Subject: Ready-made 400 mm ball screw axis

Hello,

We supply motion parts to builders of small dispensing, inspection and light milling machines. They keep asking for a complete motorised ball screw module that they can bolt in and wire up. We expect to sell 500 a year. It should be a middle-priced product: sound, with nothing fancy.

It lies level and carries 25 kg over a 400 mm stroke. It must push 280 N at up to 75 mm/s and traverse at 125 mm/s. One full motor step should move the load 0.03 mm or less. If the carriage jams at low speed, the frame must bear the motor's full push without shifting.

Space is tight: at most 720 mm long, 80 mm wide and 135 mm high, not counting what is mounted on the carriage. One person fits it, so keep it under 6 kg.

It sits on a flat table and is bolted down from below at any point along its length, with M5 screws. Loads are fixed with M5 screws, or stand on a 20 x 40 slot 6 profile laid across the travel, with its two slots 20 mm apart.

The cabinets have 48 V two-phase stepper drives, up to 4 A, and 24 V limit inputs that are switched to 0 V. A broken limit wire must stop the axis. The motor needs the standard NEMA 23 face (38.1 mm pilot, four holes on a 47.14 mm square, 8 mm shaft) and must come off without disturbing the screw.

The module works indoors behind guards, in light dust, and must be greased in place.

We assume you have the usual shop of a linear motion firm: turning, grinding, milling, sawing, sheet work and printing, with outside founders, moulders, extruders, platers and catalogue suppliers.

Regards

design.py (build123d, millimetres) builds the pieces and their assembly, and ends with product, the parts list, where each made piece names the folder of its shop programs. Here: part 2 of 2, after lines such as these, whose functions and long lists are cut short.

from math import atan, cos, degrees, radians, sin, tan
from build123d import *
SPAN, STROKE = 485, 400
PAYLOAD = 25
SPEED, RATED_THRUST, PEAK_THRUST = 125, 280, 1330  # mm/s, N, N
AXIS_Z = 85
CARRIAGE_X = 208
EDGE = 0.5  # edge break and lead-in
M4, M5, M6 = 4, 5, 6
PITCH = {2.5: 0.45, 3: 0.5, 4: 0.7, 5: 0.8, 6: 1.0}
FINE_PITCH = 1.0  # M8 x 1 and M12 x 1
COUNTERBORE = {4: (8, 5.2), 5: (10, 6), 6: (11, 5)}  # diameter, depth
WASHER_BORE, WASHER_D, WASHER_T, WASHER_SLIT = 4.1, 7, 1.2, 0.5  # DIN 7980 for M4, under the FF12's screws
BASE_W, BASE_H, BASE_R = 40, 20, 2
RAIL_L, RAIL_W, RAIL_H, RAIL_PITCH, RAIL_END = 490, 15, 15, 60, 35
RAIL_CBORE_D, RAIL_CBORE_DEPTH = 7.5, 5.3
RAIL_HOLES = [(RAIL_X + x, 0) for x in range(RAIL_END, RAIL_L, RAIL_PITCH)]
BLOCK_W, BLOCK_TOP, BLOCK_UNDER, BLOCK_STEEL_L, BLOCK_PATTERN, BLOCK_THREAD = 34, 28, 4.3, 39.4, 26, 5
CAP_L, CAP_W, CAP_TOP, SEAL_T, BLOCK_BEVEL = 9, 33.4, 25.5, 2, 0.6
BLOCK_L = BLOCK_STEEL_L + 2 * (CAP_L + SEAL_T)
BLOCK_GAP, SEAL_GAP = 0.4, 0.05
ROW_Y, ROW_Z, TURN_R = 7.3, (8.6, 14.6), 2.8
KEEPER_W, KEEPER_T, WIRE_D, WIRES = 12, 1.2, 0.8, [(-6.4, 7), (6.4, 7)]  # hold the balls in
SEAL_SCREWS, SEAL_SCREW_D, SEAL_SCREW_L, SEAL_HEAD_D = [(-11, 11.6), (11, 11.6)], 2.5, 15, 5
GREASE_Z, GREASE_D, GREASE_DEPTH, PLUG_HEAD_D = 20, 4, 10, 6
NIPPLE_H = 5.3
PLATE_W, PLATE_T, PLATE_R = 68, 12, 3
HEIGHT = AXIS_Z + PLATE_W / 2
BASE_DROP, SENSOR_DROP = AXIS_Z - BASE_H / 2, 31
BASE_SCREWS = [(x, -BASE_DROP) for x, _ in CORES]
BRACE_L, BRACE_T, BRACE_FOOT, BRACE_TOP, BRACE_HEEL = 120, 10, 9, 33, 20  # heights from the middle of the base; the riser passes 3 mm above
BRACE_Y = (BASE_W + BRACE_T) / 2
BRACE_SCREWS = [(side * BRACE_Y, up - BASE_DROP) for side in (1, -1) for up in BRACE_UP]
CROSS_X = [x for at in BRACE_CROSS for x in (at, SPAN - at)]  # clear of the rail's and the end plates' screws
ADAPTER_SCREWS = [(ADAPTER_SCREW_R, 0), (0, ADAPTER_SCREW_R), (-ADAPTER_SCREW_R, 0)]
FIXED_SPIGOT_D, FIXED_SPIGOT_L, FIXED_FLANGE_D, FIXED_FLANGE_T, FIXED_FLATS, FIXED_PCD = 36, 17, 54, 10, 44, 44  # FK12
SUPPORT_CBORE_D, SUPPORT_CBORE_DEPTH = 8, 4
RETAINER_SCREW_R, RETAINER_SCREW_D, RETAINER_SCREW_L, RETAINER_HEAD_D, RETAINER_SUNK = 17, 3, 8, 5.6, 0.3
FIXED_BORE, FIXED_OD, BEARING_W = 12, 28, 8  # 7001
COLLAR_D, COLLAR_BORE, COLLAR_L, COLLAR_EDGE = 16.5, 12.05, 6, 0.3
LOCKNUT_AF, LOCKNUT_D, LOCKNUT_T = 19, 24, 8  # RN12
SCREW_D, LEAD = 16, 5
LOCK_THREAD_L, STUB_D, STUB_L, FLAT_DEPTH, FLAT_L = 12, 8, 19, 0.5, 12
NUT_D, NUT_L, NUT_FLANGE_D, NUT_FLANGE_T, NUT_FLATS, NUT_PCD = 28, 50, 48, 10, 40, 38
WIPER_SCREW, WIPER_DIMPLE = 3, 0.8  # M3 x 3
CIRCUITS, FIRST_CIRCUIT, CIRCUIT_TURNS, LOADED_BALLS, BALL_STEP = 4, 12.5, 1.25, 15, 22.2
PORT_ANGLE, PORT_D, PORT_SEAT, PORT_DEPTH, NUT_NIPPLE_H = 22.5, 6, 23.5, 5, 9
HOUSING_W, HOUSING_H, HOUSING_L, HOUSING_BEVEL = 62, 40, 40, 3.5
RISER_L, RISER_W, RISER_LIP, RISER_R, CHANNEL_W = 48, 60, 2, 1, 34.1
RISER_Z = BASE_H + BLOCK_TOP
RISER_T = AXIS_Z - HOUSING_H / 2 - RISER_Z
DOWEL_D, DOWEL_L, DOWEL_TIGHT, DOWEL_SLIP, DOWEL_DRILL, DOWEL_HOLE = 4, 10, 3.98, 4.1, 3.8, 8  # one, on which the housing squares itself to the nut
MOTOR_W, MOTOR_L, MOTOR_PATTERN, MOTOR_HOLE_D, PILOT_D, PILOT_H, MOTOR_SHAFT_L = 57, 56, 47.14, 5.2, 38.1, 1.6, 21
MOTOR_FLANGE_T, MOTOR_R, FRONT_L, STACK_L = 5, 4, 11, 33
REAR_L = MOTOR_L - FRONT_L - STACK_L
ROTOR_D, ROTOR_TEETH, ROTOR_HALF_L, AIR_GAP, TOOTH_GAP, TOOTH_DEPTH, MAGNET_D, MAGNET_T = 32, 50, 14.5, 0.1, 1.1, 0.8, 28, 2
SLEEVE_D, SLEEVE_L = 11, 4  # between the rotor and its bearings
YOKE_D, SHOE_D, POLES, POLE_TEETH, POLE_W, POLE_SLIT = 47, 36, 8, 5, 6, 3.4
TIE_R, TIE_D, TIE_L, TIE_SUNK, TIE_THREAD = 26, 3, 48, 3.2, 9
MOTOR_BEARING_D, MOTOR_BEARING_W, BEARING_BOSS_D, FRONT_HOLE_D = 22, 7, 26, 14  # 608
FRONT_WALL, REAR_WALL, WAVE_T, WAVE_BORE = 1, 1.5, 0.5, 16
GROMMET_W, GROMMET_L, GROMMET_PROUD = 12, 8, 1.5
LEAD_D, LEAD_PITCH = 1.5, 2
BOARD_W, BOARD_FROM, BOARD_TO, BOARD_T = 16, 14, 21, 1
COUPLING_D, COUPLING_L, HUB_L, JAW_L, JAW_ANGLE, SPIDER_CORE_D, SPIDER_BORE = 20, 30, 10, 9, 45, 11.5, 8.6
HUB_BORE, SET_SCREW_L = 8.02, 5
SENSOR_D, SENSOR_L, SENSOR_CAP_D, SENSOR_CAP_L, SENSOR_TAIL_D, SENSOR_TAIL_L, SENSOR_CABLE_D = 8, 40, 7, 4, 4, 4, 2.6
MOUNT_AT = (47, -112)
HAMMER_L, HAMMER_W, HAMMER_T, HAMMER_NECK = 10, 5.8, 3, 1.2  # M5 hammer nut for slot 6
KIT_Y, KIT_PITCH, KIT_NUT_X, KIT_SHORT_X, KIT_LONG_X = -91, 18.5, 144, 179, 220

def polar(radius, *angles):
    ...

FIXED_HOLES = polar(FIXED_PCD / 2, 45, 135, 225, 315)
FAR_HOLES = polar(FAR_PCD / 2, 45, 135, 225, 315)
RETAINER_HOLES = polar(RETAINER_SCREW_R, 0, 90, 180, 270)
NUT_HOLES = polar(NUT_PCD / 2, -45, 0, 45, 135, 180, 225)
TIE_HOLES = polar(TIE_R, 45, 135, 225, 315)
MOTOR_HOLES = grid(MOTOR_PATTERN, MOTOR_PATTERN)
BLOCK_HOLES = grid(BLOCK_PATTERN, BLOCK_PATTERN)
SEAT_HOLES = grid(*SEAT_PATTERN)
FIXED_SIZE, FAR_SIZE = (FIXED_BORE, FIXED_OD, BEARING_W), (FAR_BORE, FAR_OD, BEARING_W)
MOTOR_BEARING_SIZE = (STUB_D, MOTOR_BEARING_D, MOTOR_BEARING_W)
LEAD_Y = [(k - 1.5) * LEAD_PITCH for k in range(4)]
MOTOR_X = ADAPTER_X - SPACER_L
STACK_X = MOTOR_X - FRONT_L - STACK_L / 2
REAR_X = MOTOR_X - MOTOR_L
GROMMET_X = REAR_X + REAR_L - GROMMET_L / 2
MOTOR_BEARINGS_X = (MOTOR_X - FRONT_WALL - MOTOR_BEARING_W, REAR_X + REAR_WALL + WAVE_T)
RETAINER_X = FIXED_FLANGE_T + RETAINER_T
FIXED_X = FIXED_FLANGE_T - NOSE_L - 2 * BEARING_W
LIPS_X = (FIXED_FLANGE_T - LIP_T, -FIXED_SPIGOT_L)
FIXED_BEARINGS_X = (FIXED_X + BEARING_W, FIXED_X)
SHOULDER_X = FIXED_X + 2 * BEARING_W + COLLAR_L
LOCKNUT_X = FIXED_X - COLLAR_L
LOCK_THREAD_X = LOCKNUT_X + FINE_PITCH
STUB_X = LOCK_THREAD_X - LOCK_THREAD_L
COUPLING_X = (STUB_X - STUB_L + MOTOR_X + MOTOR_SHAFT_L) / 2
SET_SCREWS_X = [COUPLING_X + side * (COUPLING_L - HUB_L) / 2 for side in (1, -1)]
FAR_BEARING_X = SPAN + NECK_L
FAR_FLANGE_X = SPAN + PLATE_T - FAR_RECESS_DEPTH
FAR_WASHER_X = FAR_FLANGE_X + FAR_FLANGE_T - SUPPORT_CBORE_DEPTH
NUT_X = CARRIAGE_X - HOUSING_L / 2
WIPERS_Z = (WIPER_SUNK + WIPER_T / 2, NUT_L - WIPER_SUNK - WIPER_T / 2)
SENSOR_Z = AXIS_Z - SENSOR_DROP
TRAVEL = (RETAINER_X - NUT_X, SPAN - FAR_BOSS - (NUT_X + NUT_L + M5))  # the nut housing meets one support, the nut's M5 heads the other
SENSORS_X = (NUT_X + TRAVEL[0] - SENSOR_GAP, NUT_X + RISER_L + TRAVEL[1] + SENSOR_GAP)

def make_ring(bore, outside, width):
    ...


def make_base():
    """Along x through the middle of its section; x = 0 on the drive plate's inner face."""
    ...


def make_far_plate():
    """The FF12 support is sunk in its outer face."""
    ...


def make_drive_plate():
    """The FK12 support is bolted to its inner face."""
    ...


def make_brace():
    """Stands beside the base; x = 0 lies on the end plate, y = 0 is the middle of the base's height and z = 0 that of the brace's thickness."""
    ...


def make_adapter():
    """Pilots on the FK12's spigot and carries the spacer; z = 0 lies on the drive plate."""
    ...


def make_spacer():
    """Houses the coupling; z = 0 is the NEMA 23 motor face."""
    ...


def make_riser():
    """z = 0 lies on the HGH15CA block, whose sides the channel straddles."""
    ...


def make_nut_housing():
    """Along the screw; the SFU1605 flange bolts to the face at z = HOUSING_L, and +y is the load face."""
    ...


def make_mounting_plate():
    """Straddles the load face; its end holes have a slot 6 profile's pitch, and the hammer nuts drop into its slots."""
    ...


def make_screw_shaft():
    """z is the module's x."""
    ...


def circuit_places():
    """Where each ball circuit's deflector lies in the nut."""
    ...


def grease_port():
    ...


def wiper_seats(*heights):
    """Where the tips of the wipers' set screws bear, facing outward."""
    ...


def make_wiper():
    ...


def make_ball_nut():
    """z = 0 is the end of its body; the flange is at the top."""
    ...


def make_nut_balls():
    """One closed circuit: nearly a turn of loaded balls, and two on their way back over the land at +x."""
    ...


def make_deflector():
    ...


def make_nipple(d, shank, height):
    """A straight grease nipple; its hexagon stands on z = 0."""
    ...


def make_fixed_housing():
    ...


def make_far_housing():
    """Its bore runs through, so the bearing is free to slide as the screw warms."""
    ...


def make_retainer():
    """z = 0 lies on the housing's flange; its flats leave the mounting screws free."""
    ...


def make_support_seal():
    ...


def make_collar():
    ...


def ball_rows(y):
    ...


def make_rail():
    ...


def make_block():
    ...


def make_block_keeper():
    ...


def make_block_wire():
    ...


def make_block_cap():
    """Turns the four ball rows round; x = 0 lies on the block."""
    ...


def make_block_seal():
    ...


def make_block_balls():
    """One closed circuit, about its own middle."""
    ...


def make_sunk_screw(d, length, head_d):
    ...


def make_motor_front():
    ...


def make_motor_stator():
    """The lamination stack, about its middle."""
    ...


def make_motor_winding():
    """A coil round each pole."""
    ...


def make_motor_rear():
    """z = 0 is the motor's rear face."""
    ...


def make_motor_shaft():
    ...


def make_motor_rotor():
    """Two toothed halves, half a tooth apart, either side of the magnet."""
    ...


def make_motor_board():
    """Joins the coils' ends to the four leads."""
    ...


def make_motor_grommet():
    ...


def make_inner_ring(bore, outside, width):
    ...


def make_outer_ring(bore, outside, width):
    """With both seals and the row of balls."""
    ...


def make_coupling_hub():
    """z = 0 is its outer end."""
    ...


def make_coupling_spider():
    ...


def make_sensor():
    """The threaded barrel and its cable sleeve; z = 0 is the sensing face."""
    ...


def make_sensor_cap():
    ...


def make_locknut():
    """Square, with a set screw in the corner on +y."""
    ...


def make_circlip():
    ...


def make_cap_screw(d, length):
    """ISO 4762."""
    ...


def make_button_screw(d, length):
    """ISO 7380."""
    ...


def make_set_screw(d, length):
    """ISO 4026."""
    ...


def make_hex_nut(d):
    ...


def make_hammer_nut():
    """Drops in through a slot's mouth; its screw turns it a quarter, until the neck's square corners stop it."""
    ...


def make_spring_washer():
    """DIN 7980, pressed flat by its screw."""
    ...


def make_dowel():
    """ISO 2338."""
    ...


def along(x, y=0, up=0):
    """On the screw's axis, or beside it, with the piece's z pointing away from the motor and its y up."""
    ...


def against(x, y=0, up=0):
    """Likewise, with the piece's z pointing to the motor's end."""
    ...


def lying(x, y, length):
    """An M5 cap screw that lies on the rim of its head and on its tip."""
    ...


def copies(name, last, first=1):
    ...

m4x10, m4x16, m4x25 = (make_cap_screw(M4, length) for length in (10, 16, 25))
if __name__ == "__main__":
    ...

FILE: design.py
    m5x16, m5x20, m5x65, m5x70, m6x20 = (make_cap_screw(*size) for size in ((M5, 16), (M5, 20), (M5, 65), (M5, 70), (M6, 20)))
    button_screw, tie_screw, seal_screw = make_button_screw(M4, 20), make_cap_screw(TIE_D, TIE_L), make_sunk_screw(SEAL_SCREW_D, SEAL_SCREW_L, SEAL_HEAD_D)
    set_screw, kit_nut, sensor_nut, spring_washer = make_set_screw(M4, SET_SCREW_L), make_hammer_nut(), make_hex_nut(SENSOR_D), make_spring_washer()
    retainer_screw, support_seal = make_sunk_screw(RETAINER_SCREW_D, RETAINER_SCREW_L, RETAINER_HEAD_D), make_support_seal()
    collar, hub, sensor, sensor_cap = make_collar(), make_coupling_hub(), make_sensor(), make_sensor_cap()
    block_cap, block_seal, block_balls = make_block_cap(), make_block_seal(), make_block_balls()
    nut_balls, deflector, wiper = make_nut_balls(), make_deflector(), make_wiper()
    rotor_sleeve, wiper_screw, block_wire = make_ring(STUB_D, SLEEVE_D, SLEEVE_L), make_set_screw(WIPER_SCREW, WIPER_SCREW), make_block_wire()
    fixed_inner, fixed_outer = make_inner_ring(*FIXED_SIZE), make_outer_ring(*FIXED_SIZE)
    motor_inner, motor_outer = make_inner_ring(*MOTOR_BEARING_SIZE), make_outer_ring(*MOTOR_BEARING_SIZE)

    on_rail = Pos(CARRIAGE_X, 0, BASE_H)
    block_ends = [on_rail * Rot(0, 0, 180), on_rail]
    sensor_faces = [against(SENSORS_X[0], 0, -SENSOR_DROP), along(SENSORS_X[1], 0, -SENSOR_DROP)]
    on_flat = Location((STUB_D / 2 - FLAT_DEPTH + SET_SCREW_L, 0, 0), (0, 90, 0))
    on_round = Location((0, STUB_D / 2 + SET_SCREW_L, 0), (-90, 0, 0))
    kit_rows = [KIT_Y - k * KIT_PITCH for k in range(4)]
    brace, cross_nut = make_brace(), make_hex_nut(M5)
    brace_seats = [Plane((x, side * BRACE_Y, BASE_H / 2), x_dir=(way, 0, 0), z_dir=(0, -way, 0)).location for x, way in ((0, 1), (SPAN, -1)) for side in (1, -1)]

    assembly = Compound(children=[
        Pos(0, 0, BASE_H / 2) * make_base(),  # Base-1
        Pos(0, 0, BASE_H) * make_rail(),  # Rail-1
        *[Pos(x, y, BASE_H + RAIL_H - RAIL_CBORE_DEPTH) * m4x16 for x, y in RAIL_HOLES],  # Rail screw
        against(0) * make_drive_plate(),  # Drive plate-1
        along(SPAN) * make_far_plate(),  # Far plate-1
        *[against(COUNTERBORE[M6][1] - PLATE_T, *at) * m6x20 for at in BASE_SCREWS],  # Plate screw
        *[along(SPAN + PLATE_T - COUNTERBORE[M6][1], *at) * m6x20 for at in BASE_SCREWS],  # Plate screw
        *[seat * brace for seat in brace_seats],  # Brace
        *[against(COUNTERBORE[M5][1] - PLATE_T, *at) * m5x16 for at in BRACE_SCREWS],  # Brace screw
        *[along(SPAN + PLATE_T - COUNTERBORE[M5][1], *at) * m5x16 for at in BRACE_SCREWS],  # Brace screw
        *[Location((x, BASE_W / 2 + BRACE_T, BASE_H / 2), (-90, 0, 0)) * m5x70 for x in CROSS_X],  # Cross screw
        *[Location((x, -BASE_W / 2 - BRACE_T, BASE_H / 2), (90, 0, 0)) * cross_nut for x in CROSS_X],  # Cross nut

        along(0) * make_fixed_housing(),  # Fixed housing-1
        *[along(FIXED_FLANGE_T - SUPPORT_CBORE_DEPTH, *at) * m4x16 for at in FIXED_HOLES],  # Fixed housing screw
        *[along(x) * fixed_outer for x in FIXED_BEARINGS_X],  # Fixed bearing outer
        *[along(x) * fixed_inner for x in FIXED_BEARINGS_X],  # Fixed bearing inner
        along(FIXED_FLANGE_T) * make_retainer(),  # Retainer-1
        *[along(RETAINER_X - RETAINER_SUNK, *at) * retainer_screw for at in RETAINER_HOLES],  # Retainer screw
        *[along(x) * support_seal for x in LIPS_X],  # Support seal
        *[along(x) * collar for x in (SHOULDER_X - COLLAR_L, LOCKNUT_X)],  # Collar
        against(LOCKNUT_X) * make_locknut(),  # Locknut-1
        Pos(LOCKNUT_X - LOCKNUT_T / 2, 0, AXIS_Z + FIXED_BORE / 2 + SET_SCREW_L) * set_screw,  # Set screw-1
        along(FAR_FLANGE_X) * make_far_housing(),  # Far housing-1
        *[along(FAR_WASHER_X, *at) * spring_washer for at in FAR_HOLES],  # Spring washer
        *[along(FAR_WASHER_X + WASHER_T, *at) * m4x10 for at in FAR_HOLES],  # Far housing screw
        along(FAR_BEARING_X) * make_outer_ring(*FAR_SIZE),  # Far bearing outer-1
        along(FAR_BEARING_X) * make_inner_ring(*FAR_SIZE),  # Far bearing inner-1
        along(FAR_BEARING_X + BEARING_W) * make_circlip(),  # Circlip-1

        along(0) * make_screw_shaft(),  # Screw shaft-1
        along(NUT_X) * make_ball_nut(),  # Ball nut-1
        *[along(NUT_X) * place * nut_balls for place in circuit_places()],  # Nut balls
        *[along(NUT_X) * place * deflector for place in circuit_places()],  # Nut deflector
        *[along(NUT_X + z) * wiper for z in WIPERS_Z],  # Nut wiper
        *[along(NUT_X) * seat * Pos(0, 0, WIPER_SCREW) * wiper_screw for seat in wiper_seats(*WIPERS_Z)],  # Wiper set screw
        along(NUT_X) * grease_port() * make_nipple(PORT_D, PORT_DEPTH, NUT_NIPPLE_H),  # Nut nipple-1
        along(NUT_X) * make_nut_housing(),  # Nut housing-1
        *[along(NUT_X + NUT_L, *at) * m5x20 for at in NUT_HOLES],  # Flange screw

        on_rail * make_block(),  # Guide block-1
        *[end * Pos(BLOCK_STEEL_L / 2, 0, 0) * block_cap for end in block_ends],  # Block cap
        *[end * Pos(BLOCK_L / 2 - SEAL_T, 0, 0) * block_seal for end in block_ends],  # Block seal
        *[end * Location((BLOCK_L / 2, y, z), (0, 90, 0)) * seal_screw for end in block_ends for y, z in SEAL_SCREWS],  # Seal screw
        *[on_rail * Pos(0, y, z) * block_balls for y, z in ball_rows(ROW_Y + TURN_R)],  # Block balls
        on_rail * Pos(0, 0, RAIL_H + BLOCK_GAP) * make_block_keeper(),  # Block keeper-1
        *[on_rail * Pos(0, y, z) * block_wire for y, z in WIRES],  # Block wire
        block_ends[0] * Location((BLOCK_L / 2, 0, GREASE_Z), (0, 90, 0)) * make_sunk_screw(GREASE_D, GREASE_DEPTH, PLUG_HEAD_D),  # Block plug-1
        block_ends[1] * Location((BLOCK_L / 2, 0, GREASE_Z), (0, 90, 0)) * make_nipple(GREASE_D, GREASE_DEPTH, NIPPLE_H),  # Block nipple-1
        Pos(CARRIAGE_X, 0, RISER_Z) * make_riser(),  # Riser-1
        *[Pos(CARRIAGE_X + x, y, RISER_Z + RISER_T - COUNTERBORE[M4][1]) * m4x16 for x, y in BLOCK_HOLES],  # Riser screw
        Pos(CARRIAGE_X, 0, RISER_Z + RISER_T - DOWEL_L / 2) * make_dowel(),  # Dowel-1
        *[Location((CARRIAGE_X + x, y, RISER_Z - RISER_LIP + COUNTERBORE[M4][1]), (180, 0, 0)) * m4x25 for x, y in SEAT_HOLES],  # Housing screw

        against(COUPLING_X + COUPLING_L / 2) * Rot(0, 0, 90) * hub,  # Coupling hub-1
        along(COUPLING_X - COUPLING_L / 2) * hub,  # Coupling hub-2
        along(COUPLING_X) * make_coupling_spider(),  # Coupling spider-1
        *[along(x) * place * set_screw for x in SET_SCREWS_X for place in (on_flat, on_round)],  # Set screw
        against(-PLATE_T) * make_adapter(),  # Adapter-1
        *[along(0, *at) * button_screw for at in ADAPTER_SCREWS],  # Adapter screw
        along(MOTOR_X) * make_spacer(),  # Spacer-1
        *[against(MOTOR_X - MOTOR_FLANGE_T, *at) * m5x65 for at in MOTOR_HOLES],  # Motor screw

        along(MOTOR_X) * make_motor_front(),  # Motor front cover-1
        along(STACK_X) * make_motor_stator(),  # Motor stator-1
        along(STACK_X) * make_motor_winding(),  # Motor winding-1
        along(REAR_X) * make_motor_rear(),  # Motor rear cover-1
        *[along(MOTOR_X - TIE_SUNK, *at) * tie_screw for at in TIE_HOLES],  # Motor tie screw
        along(MOTOR_X) * make_motor_shaft(),  # Motor shaft-1
        along(STACK_X) * make_motor_rotor(),  # Motor rotor-1
        *[way(STACK_X) * Pos(0, 0, MAGNET_T / 2 + ROTOR_HALF_L) * rotor_sleeve for way in (along, against)],  # Motor sleeve
        along(STACK_X - MAGNET_T / 2) * make_ring(STUB_D, MAGNET_D, MAGNET_T),  # Motor magnet-1
        *[along(x) * motor_outer for x in MOTOR_BEARINGS_X],  # Motor bearing outer
        *[along(x) * motor_inner for x in MOTOR_BEARINGS_X],  # Motor bearing inner
        along(REAR_X + REAR_WALL) * make_ring(WAVE_BORE, MOTOR_BEARING_D - EDGE, WAVE_T),  # Motor wave washer-1
        along(GROMMET_X) * make_motor_board(),  # Motor lead board-1
        Pos(GROMMET_X, 0, AXIS_Z + YOKE_D / 2) * make_motor_grommet(),  # Motor grommet-1

        *[face * sensor for face in sensor_faces],  # Limit sensor
        *[face * sensor_cap for face in sensor_faces],  # Sensor cap
        against(-PLATE_T, 0, -SENSOR_DROP) * sensor_nut,  # Sensor nut-1
        against(SPAN, 0, -SENSOR_DROP) * sensor_nut,  # Sensor nut-2

        Pos(*MOUNT_AT) * make_mounting_plate(),  # Mounting plate-1
        *[Pos(KIT_NUT_X, y) * kit_nut for y in kit_rows],  # Kit nut
        *[lying(KIT_SHORT_X, y, 16) * m5x16 for y in kit_rows],  # Kit short screw
        *[lying(KIT_LONG_X, y, 20) * m5x20 for y in kit_rows],  # Kit long screw
    ])

    GUIDE = "linear guide HGR15 x 490 with HGH15CA block"
    BALL_SCREW = "ball screw SFU1605-4 C7 x 546 with machined ends"
    MOTOR = "stepper motor NEMA 23, 57 x 56, 8 mm shaft, 2-phase 1.8 deg, 3 A, 1.26 N m"
    COUPLING = "jaw coupling D20 L30, bores 8 and 8"
    SENSOR = "inductive sensor M8x1 x 40, non-flush, 6 mm on all metals (factor 1), NPN NC, 10-30 V"
    FIXED_SUPPORT = "support unit FK12, sealed and preloaded"  # its two 7001 angular contact bearings are drawn with even shoulders
    FAR_BEARING = "deep groove ball bearing 6000 2RS 10x26x8"  # comes with the FF12, like its circlip
    BLACK, SILVER, ALLOY = "black anodised", "anodised aluminium", "aluminium 6061-T6"

    block_parts = ["Guide block-1", *copies("Block cap", 2), *copies("Block seal", 2), *copies("Seal screw", 4), *copies("Block balls", 4),
                   "Block keeper-1", *copies("Block wire", 2), "Block plug-1", "Block nipple-1"]
    nut_parts = ["Ball nut-1", *copies("Nut balls", CIRCUITS), *copies("Nut deflector", CIRCUITS), *copies("Nut wiper", 2), *copies("Wiper set screw", 4), "Nut nipple-1"]
    rotor_parts = ["Motor shaft-1", "Motor rotor-1", *copies("Motor sleeve", 2), "Motor magnet-1", *copies("Motor bearing inner", 2)]
    stator_parts = ["Motor front cover-1", "Motor stator-1", "Motor winding-1", "Motor rear cover-1", *copies("Motor tie screw", 4),
                    *copies("Motor bearing outer", 2), "Motor wave washer-1", "Motor lead board-1", "Motor grommet-1"]
    ABOVE, BELOW, MOTOR_END, FAR_END, BEHIND, IN_FRONT = [0, 0, 1], [0, 0, -1], [-1, 0, 0], [1, 0, 0], [0, 1, 0], [0, -1, 0]
    MOTOR_TOP = AXIS_Z + MOTOR_W / 2
    HOME = (TRAVEL[0] + TRAVEL[1] - STROKE) / 2

    def put(names, way, travel):
        return {"put": [names] if isinstance(names, str) else names, "from": way, "travel": travel}

    def thread(male, d, start, end, pitch=None):
        return {"male": male, "d": d, "pitch": pitch or PITCH[d], "from": start, "to": end}

    def shank(d, length):
        return [thread(True, d, [0, 0, 0], [0, 0, -length])]

    def tapped(place, d, start, end):
        return thread(False, d, *(list((place * Pos(0, 0, z)).position) for z in (start, end)))

    def cable(d, finish, *points):
        return {"d": d, "finish": finish, "through": [["frame", at, way] for at, way in points]}

    def motor_lead(y, finish):
        return cable(LEAD_D, finish,
                     ([GROMMET_X, y, AXIS_Z + BOARD_TO], ABOVE),
                     ([GROMMET_X, y, MOTOR_TOP + GROMMET_PROUD], ABOVE),
                     ([GROMMET_X - 6, y + 2, MOTOR_TOP + 7], [-3, 1, 0]),
                     ([GROMMET_X - 17, y + 8, MOTOR_TOP], [-3, 2, -4]),
                     ([GROMMET_X - 29, 1.5 * y + 18, MOTOR_TOP - 15], [-1, 1, -2]))

    product = {
        "name": "Ball screw linear module, 400 mm stroke",
        "yearly": 500,
        "pieces": {
            "Base": {"folder": "base", "material": "aluminium 6063-T6", "finish": SILVER},
            "Drive plate": {"folder": "drive_plate", "material": ALLOY, "finish": BLACK},
            "Far plate": {"folder": "far_plate", "material": ALLOY, "finish": BLACK},
            "Brace": {"folder": "brace", "material": ALLOY, "finish": BLACK},
            "Adapter": {"folder": "adapter", "material": ALLOY, "finish": BLACK},
            "Spacer": {"folder": "spacer", "material": ALLOY, "finish": SILVER},
            "Riser": {"folder": "riser", "material": ALLOY, "finish": BLACK},
            "Nut housing": {"folder": "nut_housing", "material": ALLOY, "finish": SILVER},
            "Mounting plate": {"folder": "mounting_plate", "material": ALLOY, "finish": BLACK},

            "Rail": {"bought": GUIDE, "material": "steel", "finish": "steel"},
            "Guide block": {"bought": GUIDE, "material": "steel", "finish": "blackened steel",
                            "threads": [thread(False, M4, [x, y, BLOCK_TOP], [x, y, BLOCK_TOP - BLOCK_THREAD]) for x, y in BLOCK_HOLES]
                            + [thread(False, SEAL_SCREW_D, [end * BLOCK_STEEL_L / 2, y, z], [0, y, z]) for y, z in SEAL_SCREWS for end in (1, -1)]},
            "Block cap": {"bought": GUIDE, "material": "acetal (POM)", "finish": "black plastic",
                          "threads": [thread(False, GREASE_D, [CAP_L, 0, GREASE_Z], [0, 0, GREASE_Z])]},
            "Block seal": {"bought": GUIDE, "material": "rubber NBR", "finish": "#d8403e plastic"},  # NBR bonded to a steel plate
            "Block balls": {"bought": GUIDE, "material": "steel", "finish": "chrome"},
            "Block keeper": {"bought": GUIDE, "material": "acetal (POM)", "finish": "black plastic"},
            "Block wire": {"bought": GUIDE, "material": "steel", "finish": "steel"},
            "Seal screw": {"bought": GUIDE, "material": "steel", "finish": "blackened steel", "threads": shank(SEAL_SCREW_D, SEAL_SCREW_L)},
            "Block plug": {"bought": GUIDE, "material": "steel", "finish": "blackened steel", "threads": shank(GREASE_D, GREASE_DEPTH)},
            "Block nipple": {"bought": GUIDE, "material": "brass", "finish": "brass", "threads": shank(GREASE_D, GREASE_DEPTH)},

            "Screw shaft": {"bought": BALL_SCREW, "material": "steel", "finish": "steel",
                            "threads": [thread(True, FIXED_BORE, [0, 0, LOCK_THREAD_X], [0, 0, STUB_X], FINE_PITCH)]},
            "Ball nut": {"bought": BALL_SCREW, "material": "steel", "finish": "steel",
                         "threads": [tapped(grease_port(), PORT_D, 0, -PORT_DEPTH - 1),
                                     *[tapped(seat, WIPER_SCREW, WIPER_SCREW, WIPER_DIMPLE) for seat in wiper_seats(*WIPERS_Z)]]},
            "Wiper set screw": {"bought": BALL_SCREW, "material": "steel", "finish": "blackened steel", "threads": shank(WIPER_SCREW, WIPER_SCREW)},
            "Nut balls": {"bought": BALL_SCREW, "material": "steel", "finish": "chrome"},
            "Nut deflector": {"bought": BALL_SCREW, "material": "acetal (POM)", "finish": "red plastic"},
            "Nut wiper": {"bought": BALL_SCREW, "material": "PA6", "finish": "white plastic"},
            "Nut nipple": {"bought": BALL_SCREW, "material": "steel", "finish": "zinc steel", "threads": shank(PORT_D, PORT_DEPTH)},

            "Motor front cover": {"bought": MOTOR, "material": "aluminium A380", "finish": "#505052 paint"},
            "Motor stator": {"bought": MOTOR, "material": "steel", "finish": "#2e2e30 paint"},
            "Motor winding": {"bought": MOTOR, "material": "copper", "finish": "copper", "grams": 60},
            "Motor rear cover": {"bought": MOTOR, "material": "aluminium A380", "finish": "#505052 paint",
                                 "threads": [thread(False, TIE_D, [x, y, REAR_L], [x, y, REAR_L - TIE_THREAD]) for x, y in TIE_HOLES]},
            "Motor tie screw": {"bought": MOTOR, "material": "steel", "finish": "zinc steel", "threads": shank(TIE_D, TIE_L)},
            "Motor shaft": {"bought": MOTOR, "material": "steel", "finish": "steel"},
            "Motor rotor": {"bought": MOTOR, "material": "steel", "finish": "steel"},
            "Motor sleeve": {"bought": MOTOR, "material": "PA6", "finish": "white plastic"},
            "Motor magnet": {"bought": MOTOR, "material": "neodymium", "finish": "nickel", "grams": 8},
            "Motor bearing outer": {"bought": MOTOR, "material": "steel", "finish": "steel", "grams": 8},
            "Motor bearing inner": {"bought": MOTOR, "material": "steel", "finish": "steel", "grams": 4},
            "Motor wave washer": {"bought": MOTOR, "material": "steel", "finish": "blackened steel"},
            "Motor lead board": {"bought": MOTOR, "material": "FR4", "finish": "green plastic"},
            "Motor grommet": {"bought": MOTOR, "material": "PA6", "finish": "black plastic"},

            "Coupling hub": {"bought": COUPLING, "material": "aluminium", "finish": "aluminium",
                             "threads": [thread(False, M4, [*polar(COUPLING_D / 2, a)[0], HUB_L / 2], [*polar(STUB_D / 2, a)[0], HUB_L / 2]) for a in (0, 90)]},
            "Coupling spider": {"bought": COUPLING, "material": "TPU", "finish": "red plastic"},
            "Limit sensor": {"bought": SENSOR, "material": "brass", "finish": "nickel", "grams": 14,
                             "threads": [thread(True, SENSOR_D, [0, 0, SENSOR_L - SENSOR_TAIL_L], [0, 0, SENSOR_CAP_L], FINE_PITCH)]},
            "Sensor cap": {"bought": SENSOR, "material": "PBT-GF30", "finish": "#f0a840 plastic"},

            "Fixed housing": {"bought": FIXED_SUPPORT, "material": "steel", "finish": "blackened steel",
                              "threads": [thread(False, RETAINER_SCREW_D, [x, y, FIXED_FLANGE_T], [x, y, FIXED_FLANGE_T - RETAINER_SCREW_L]) for x, y in RETAINER_HOLES]},
            "Retainer": {"bought": FIXED_SUPPORT, "material": "steel", "finish": "blackened steel"},
            "Retainer screw": {"bought": FIXED_SUPPORT, "material": "steel", "finish": "blackened steel", "threads": shank(RETAINER_SCREW_D, RETAINER_SCREW_L)},
            "Support seal": {"bought": FIXED_SUPPORT, "material": "rubber NBR", "finish": "black rubber"},
            "Collar": {"bought": FIXED_SUPPORT, "material": "steel", "finish": "blackened steel"},
            "Fixed bearing outer": {"bought": FIXED_SUPPORT, "material": "steel", "finish": "steel", "grams": 15},
            "Fixed bearing inner": {"bought": FIXED_SUPPORT, "material": "steel", "finish": "steel", "grams": 7},
            "Far housing": {"bought": "support unit FF12, housing", "material": "steel", "finish": "blackened steel"},
            "Far bearing outer": {"bought": FAR_BEARING, "material": "steel", "finish": "blackened steel", "grams": 14},  # ring and black seals as one
            "Far bearing inner": {"bought": FAR_BEARING, "material": "steel", "finish": "steel", "grams": 5},
            "Locknut": {"bought": "square locknut RN12, M12x1", "material": "steel", "finish": "blackened steel",
                        "threads": [thread(False, FIXED_BORE, [0, 0, 0], [0, 0, LOCKNUT_T], FINE_PITCH),
                                    thread(False, M4, [0, LOCKNUT_D / 2, LOCKNUT_T / 2], [0, FIXED_BORE / 2, LOCKNUT_T / 2])]},
            "Circlip": {"bought": "circlip DIN 471 10x1", "material": "spring steel", "finish": "blackened steel", "flexible": True},
            "Sensor nut": {"bought": "ISO4035 M8x1", "finish": "nickel"},
            "Set screw": {"bought": "ISO4026 M4x5"},
            "Dowel": {"bought": "ISO2338 4x10"},
            "Rail screw": {"bought": "ISO4762 M4x16", "finish": "zinc steel"},
            "Riser screw": {"bought": "ISO4762 M4x16", "finish": "zinc steel"},
            "Fixed housing screw": {"bought": "ISO4762 M4x16", "finish": "zinc steel"},
            "Far housing screw": {"bought": "ISO4762 M4x10", "finish": "zinc steel"},
            "Spring washer": {"bought": "spring lock washer DIN 7980 M4", "material": "spring steel", "finish": "blackened steel"},
            "Adapter screw": {"bought": "ISO7380 M4x20", "finish": "zinc steel"},
            "Flange screw": {"bought": "ISO4762 M5x20", "finish": "zinc steel"},
            "Housing screw": {"bought": "ISO4762 M4x25", "finish": "zinc steel"},
            "Motor screw": {"bought": "ISO4762 M5x65", "finish": "zinc steel"},  # sold in this length as DIN 912, with 22 mm of thread
            "Plate screw": {"bought": "ISO4762 M6x20", "finish": "zinc steel"},  # class 10.9, tightened to 10 kN: with the braces, the lands stay shut up to 2,440 N of thrust
            "Brace screw": {"bought": "ISO4762 M5x16", "finish": "zinc steel"},  # tightened to 5 kN
            "Cross screw": {"bought": "ISO4762 M5x70", "finish": "zinc steel"},  # sold in this length as DIN 912; tightened to 3 kN, to spare the hollow base
            "Cross nut": {"bought": "ISO4032 M5", "finish": "zinc steel"},
            "Kit short screw": {"bought": "ISO4762 M5x16", "finish": "zinc steel"},
            "Kit long screw": {"bought": "ISO4762 M5x20", "finish": "zinc steel"},
            "Kit nut": {"bought": "hammer nut M5 for slot 6", "material": "steel", "finish": "zinc steel",
                        "threads": [thread(False, M5, [0, 0, 0], [0, 0, HAMMER_T + HAMMER_NECK])]},
        },
        "bodies": {
            "frame": ["Base-1"],
            "carriage": [*block_parts, *nut_parts, "Riser-1", "Nut housing-1", *copies("Riser screw", 4), *copies("Housing screw", 4), *copies("Flange screw", 6), "Dowel-1"],
            "screw": ["Screw shaft-1", *copies("Collar", 2), *copies("Fixed bearing inner", 2), "Locknut-1", "Far bearing inner-1", "Circlip-1",
                      *copies("Coupling hub", 2), "Coupling spider-1", *copies("Set screw", 5), *rotor_parts],
        },
        # Every fitted screw and set screw also has medium-strength thread locker, which no join names
        "joins": [
            ["Dowel-1", "Riser-1", "press"],
            ["Far bearing inner-1", "Screw shaft-1", "press"],
        ],
        "joints": [
            {"name": "slide", "type": "slide", "on": "frame", "moves": "carriage", "at": [CARRIAGE_X, 0, BASE_H + sum(ROW_Z) / 2], "axis": FAR_END, "range": list(TRAVEL)},
            {"name": "screw", "type": "hinge", "on": "frame", "moves": "screw", "at": [FIXED_X + BEARING_W, 0, AXIS_Z], "axis": FAR_END},
        ],
        "stops": [
            {"joint": "slide", "at": TRAVEL[0], "between": ["Nut housing-1", "Retainer-1"]},
            {"joint": "slide", "at": TRAVEL[1], "between": ["Flange screw-2", "Far housing-1"]},
        ],
        "couples": [{"follows": "screw", "drive": "slide", "ratio": -360 / LEAD, "between": ["Screw shaft-1", "Ball nut-1"], "unit": True}],
        # The motor pulls out at 1.18, 0.49 and 0.25 N m at 25, 75 and 125 mm/s: 1,330, 550 and 280 N at 90% efficiency.
        # Rated thrust holds up to 75 mm/s, on half that torque; full speed is for traversing, and the peak is the stall that the frame bears.
        # Payload, carriage, screw and rotor count as 108 kg. The screw is not self-locking.
        "drives": [{"joint": "slide", "by": ["Motor stator-1", "Motor rotor-1"], "rated": RATED_THRUST, "peak": PEAK_THRUST, "speed": SPEED, "brake": False}],
        "tools": [{"on": "Nut housing-1", "at": [CARRIAGE_X, 0, AXIS_Z + HOUSING_H / 2], "payload_kg": PAYLOAD}],
        "carries": [{"on": ["Nut housing-1"], "newtons": PAYLOAD * 10}],
        # Electrics. Driver, controller and stop button belong to the host machine's cabinet; the module is sold with flying leads.
        #   Motor rail: 48 V DC SELV, 4 A, from the cabinet's supply through its fuse and the emergency stop's contactor to a two-phase chopper driver.
        #   Motor: 3 A a phase; A+ black, A- green, B+ red, B- blue, AWG 22, from the driver through the grommet to the lead board.
        #   Sensor rail: 24 V DC, 30 mA, from the controller.
        #   Limit sensor-1 (home) and Limit sensor-2 (far end): 3 x 0.14 mm2 each; brown +24 V, blue 0 V, black to a limit input.
        #   Both are normally closed, so a broken wire halts the axis. There is no brake, encoder or fan.
        #   They switch 4.1 to 6.5 mm before the hard stops, at least 402 mm apart.
        #   From full speed the axis halts in 3.9 mm: 5 ms of delay, then a ramp of 2.4 m/s2.
        #   Only the first part of each lead is drawn
        "cables": [
            *[motor_lead(y, finish) for y, finish in zip(LEAD_Y, ("#c8402c plastic", "black plastic", "#1f9a80 plastic", "#2a8fc4 plastic"))],
            cable(SENSOR_CABLE_D, "dark grey plastic",
                  ([SENSORS_X[0] - SENSOR_L, 0, SENSOR_Z], MOTOR_END), ([-64, 0, 34], [-1, 0, -5]), ([-70, 2, 11], [-1, 0, -4]), ([-72, -18, 2], [0, -1, 0])),
            cable(SENSOR_CABLE_D, "dark grey plastic",
                  ([SENSORS_X[1] + SENSOR_L, 0, SENSOR_Z], FAR_END), ([SPAN + 47, -12, 38], [0, -1, -1]), ([SPAN + 46, -40, 7], [0, -2, -3])),
        ],
        "order": [
            {"put": ["Base-1"]},
            put("Rail-1", ABOVE, 30),
            put(copies("Rail screw", len(RAIL_HOLES)), ABOVE, 30),
            put(block_parts, FAR_END, 320),  # off its plastic transport rail
            {"group": "riser", "steps": [
                {"put": ["Riser-1"]},
                put("Dowel-1", ABOVE, 20)]},  # pressed with the loose riser on an anvil, so the block's balls take none of the force
            put("@riser", ABOVE, 30),
            put(copies("Riser screw", 4), ABOVE, 30),
            put("Nut housing-1", ABOVE, 30),
            {"group": "ball screw", "steps": [
                {"put": ["Screw shaft-1", *nut_parts]},
                put(["Far bearing outer-1", "Far bearing inner-1"], FAR_END, 20),  # pressed by its inner ring, with the loose shaft on an anvil
                put("Circlip-1", FAR_END, 20)]},
            put("@ball screw", FAR_END, 550),
            {"group": "fixed support", "steps": [  # its maker supplies it so
                {"put": ["Fixed housing-1"]},
                put(["Fixed bearing outer-2", "Fixed bearing inner-2"], FAR_END, 30),
                put(["Fixed bearing outer-1", "Fixed bearing inner-1"], FAR_END, 30),
                put(["Retainer-1", "Support seal-1", "Collar-1"], FAR_END, 20),
                put(copies("Retainer screw", 4), FAR_END, 20),
                put(["Support seal-2", "Collar-2"], MOTOR_END, 20)]},
            {"group": "drive end", "steps": [
                {"put": ["Drive plate-1"]},
                put("@fixed support", FAR_END, 30),
                put(copies("Fixed housing screw", 4), FAR_END, 30),
                put(["Limit sensor-1", "Sensor cap-1"], MOTOR_END, 50),
                put("Sensor nut-1", MOTOR_END, 20)]},  # on the outer face, out of the block's way
            put("@drive end", MOTOR_END, 70),
            put(copies("Plate screw", 2), MOTOR_END, 40),  # with the plate held down on the base and against the rail's reference edge
            put("Locknut-1", MOTOR_END, 40),
            put("Set screw-1", ABOVE, 30),
            put("Coupling hub-1", MOTOR_END, 30),
            put("Set screw-2", BEHIND, 30),
            put("Set screw-3", ABOVE, 30),
            put("Coupling spider-1", MOTOR_END, 20),
            {"group": "far end", "steps": [
                {"put": ["Far plate-1"]},
                put("Far housing-1", FAR_END, 30),
                put(copies("Spring washer", 4), FAR_END, 20),  # each lies in its counterbore
                put(copies("Far housing screw", 4), FAR_END, 30),
                put(["Limit sensor-2", "Sensor cap-2"], FAR_END, 50),
                put("Sensor nut-2", MOTOR_END, 20)]},
            put("@far end", FAR_END, 40),
            put(copies("Plate screw", 4, 3), FAR_END, 40),  # likewise, against the same edge
            put(copies("Flange screw", 6), FAR_END, 30),  # the screw now holds the nut on its axis, and the flange turns the housing square
            put(copies("Housing screw", 4), BELOW, 35),  # these lock it so, from beside the base
            put(["Brace-1", "Brace-3"], BEHIND, 30),
            put(["Brace-2", "Brace-4"], IN_FRONT, 30),
            put(copies("Brace screw", 4), MOTOR_END, 30),  # tightened before the screws across the base, whose holes leave room
            put(copies("Brace screw", 8, 5), FAR_END, 30),
            put(copies("Cross screw", 4), BEHIND, 80),
            put(copies("Cross nut", 4), IN_FRONT, 20),
            put("Adapter-1", MOTOR_END, 60),
            put(copies("Adapter screw", 3), FAR_END, 30),
            put("Spacer-1", MOTOR_END, 50),
            {"group": "motor", "steps": [
                {"put": [*stator_parts, *rotor_parts]},
                put("Coupling hub-2", FAR_END, 30),
                put("Set screw-5", ABOVE, 30)]},
            put("@motor", MOTOR_END, 50),
            put(copies("Motor screw", 4), MOTOR_END, 120),
            put("Set screw-4", BEHIND, 40),  # through the spacer's key hole
            put(["Mounting plate-1", *copies("Kit nut", 4), *copies("Kit short screw", 4), *copies("Kit long screw", 4)], ABOVE, 30),
        ],
        "beside": ["Mounting plate-1", *copies("Kit nut", 4), *copies("Kit short screw", 4), *copies("Kit long screw", 4)],
        "show": [{"move": {"slide": to}, "seconds": abs(to - start) / SPEED, "steady": True} for start, to in ((0, HOME), (HOME, HOME + STROKE), (HOME + STROKE, 0))],
        "spec": {"size": [650, None, HEIGHT], "grams": 5300, "mates": [["Spacer-1", "NEMA 23"], ["Nut housing-1", "M5"]],
                 "volts": 48,  # the motor's rail; the sensors have their own 24 V
                 "loads": [{"joint": "slide", "newtons": PEAK_THRUST}]},
    }
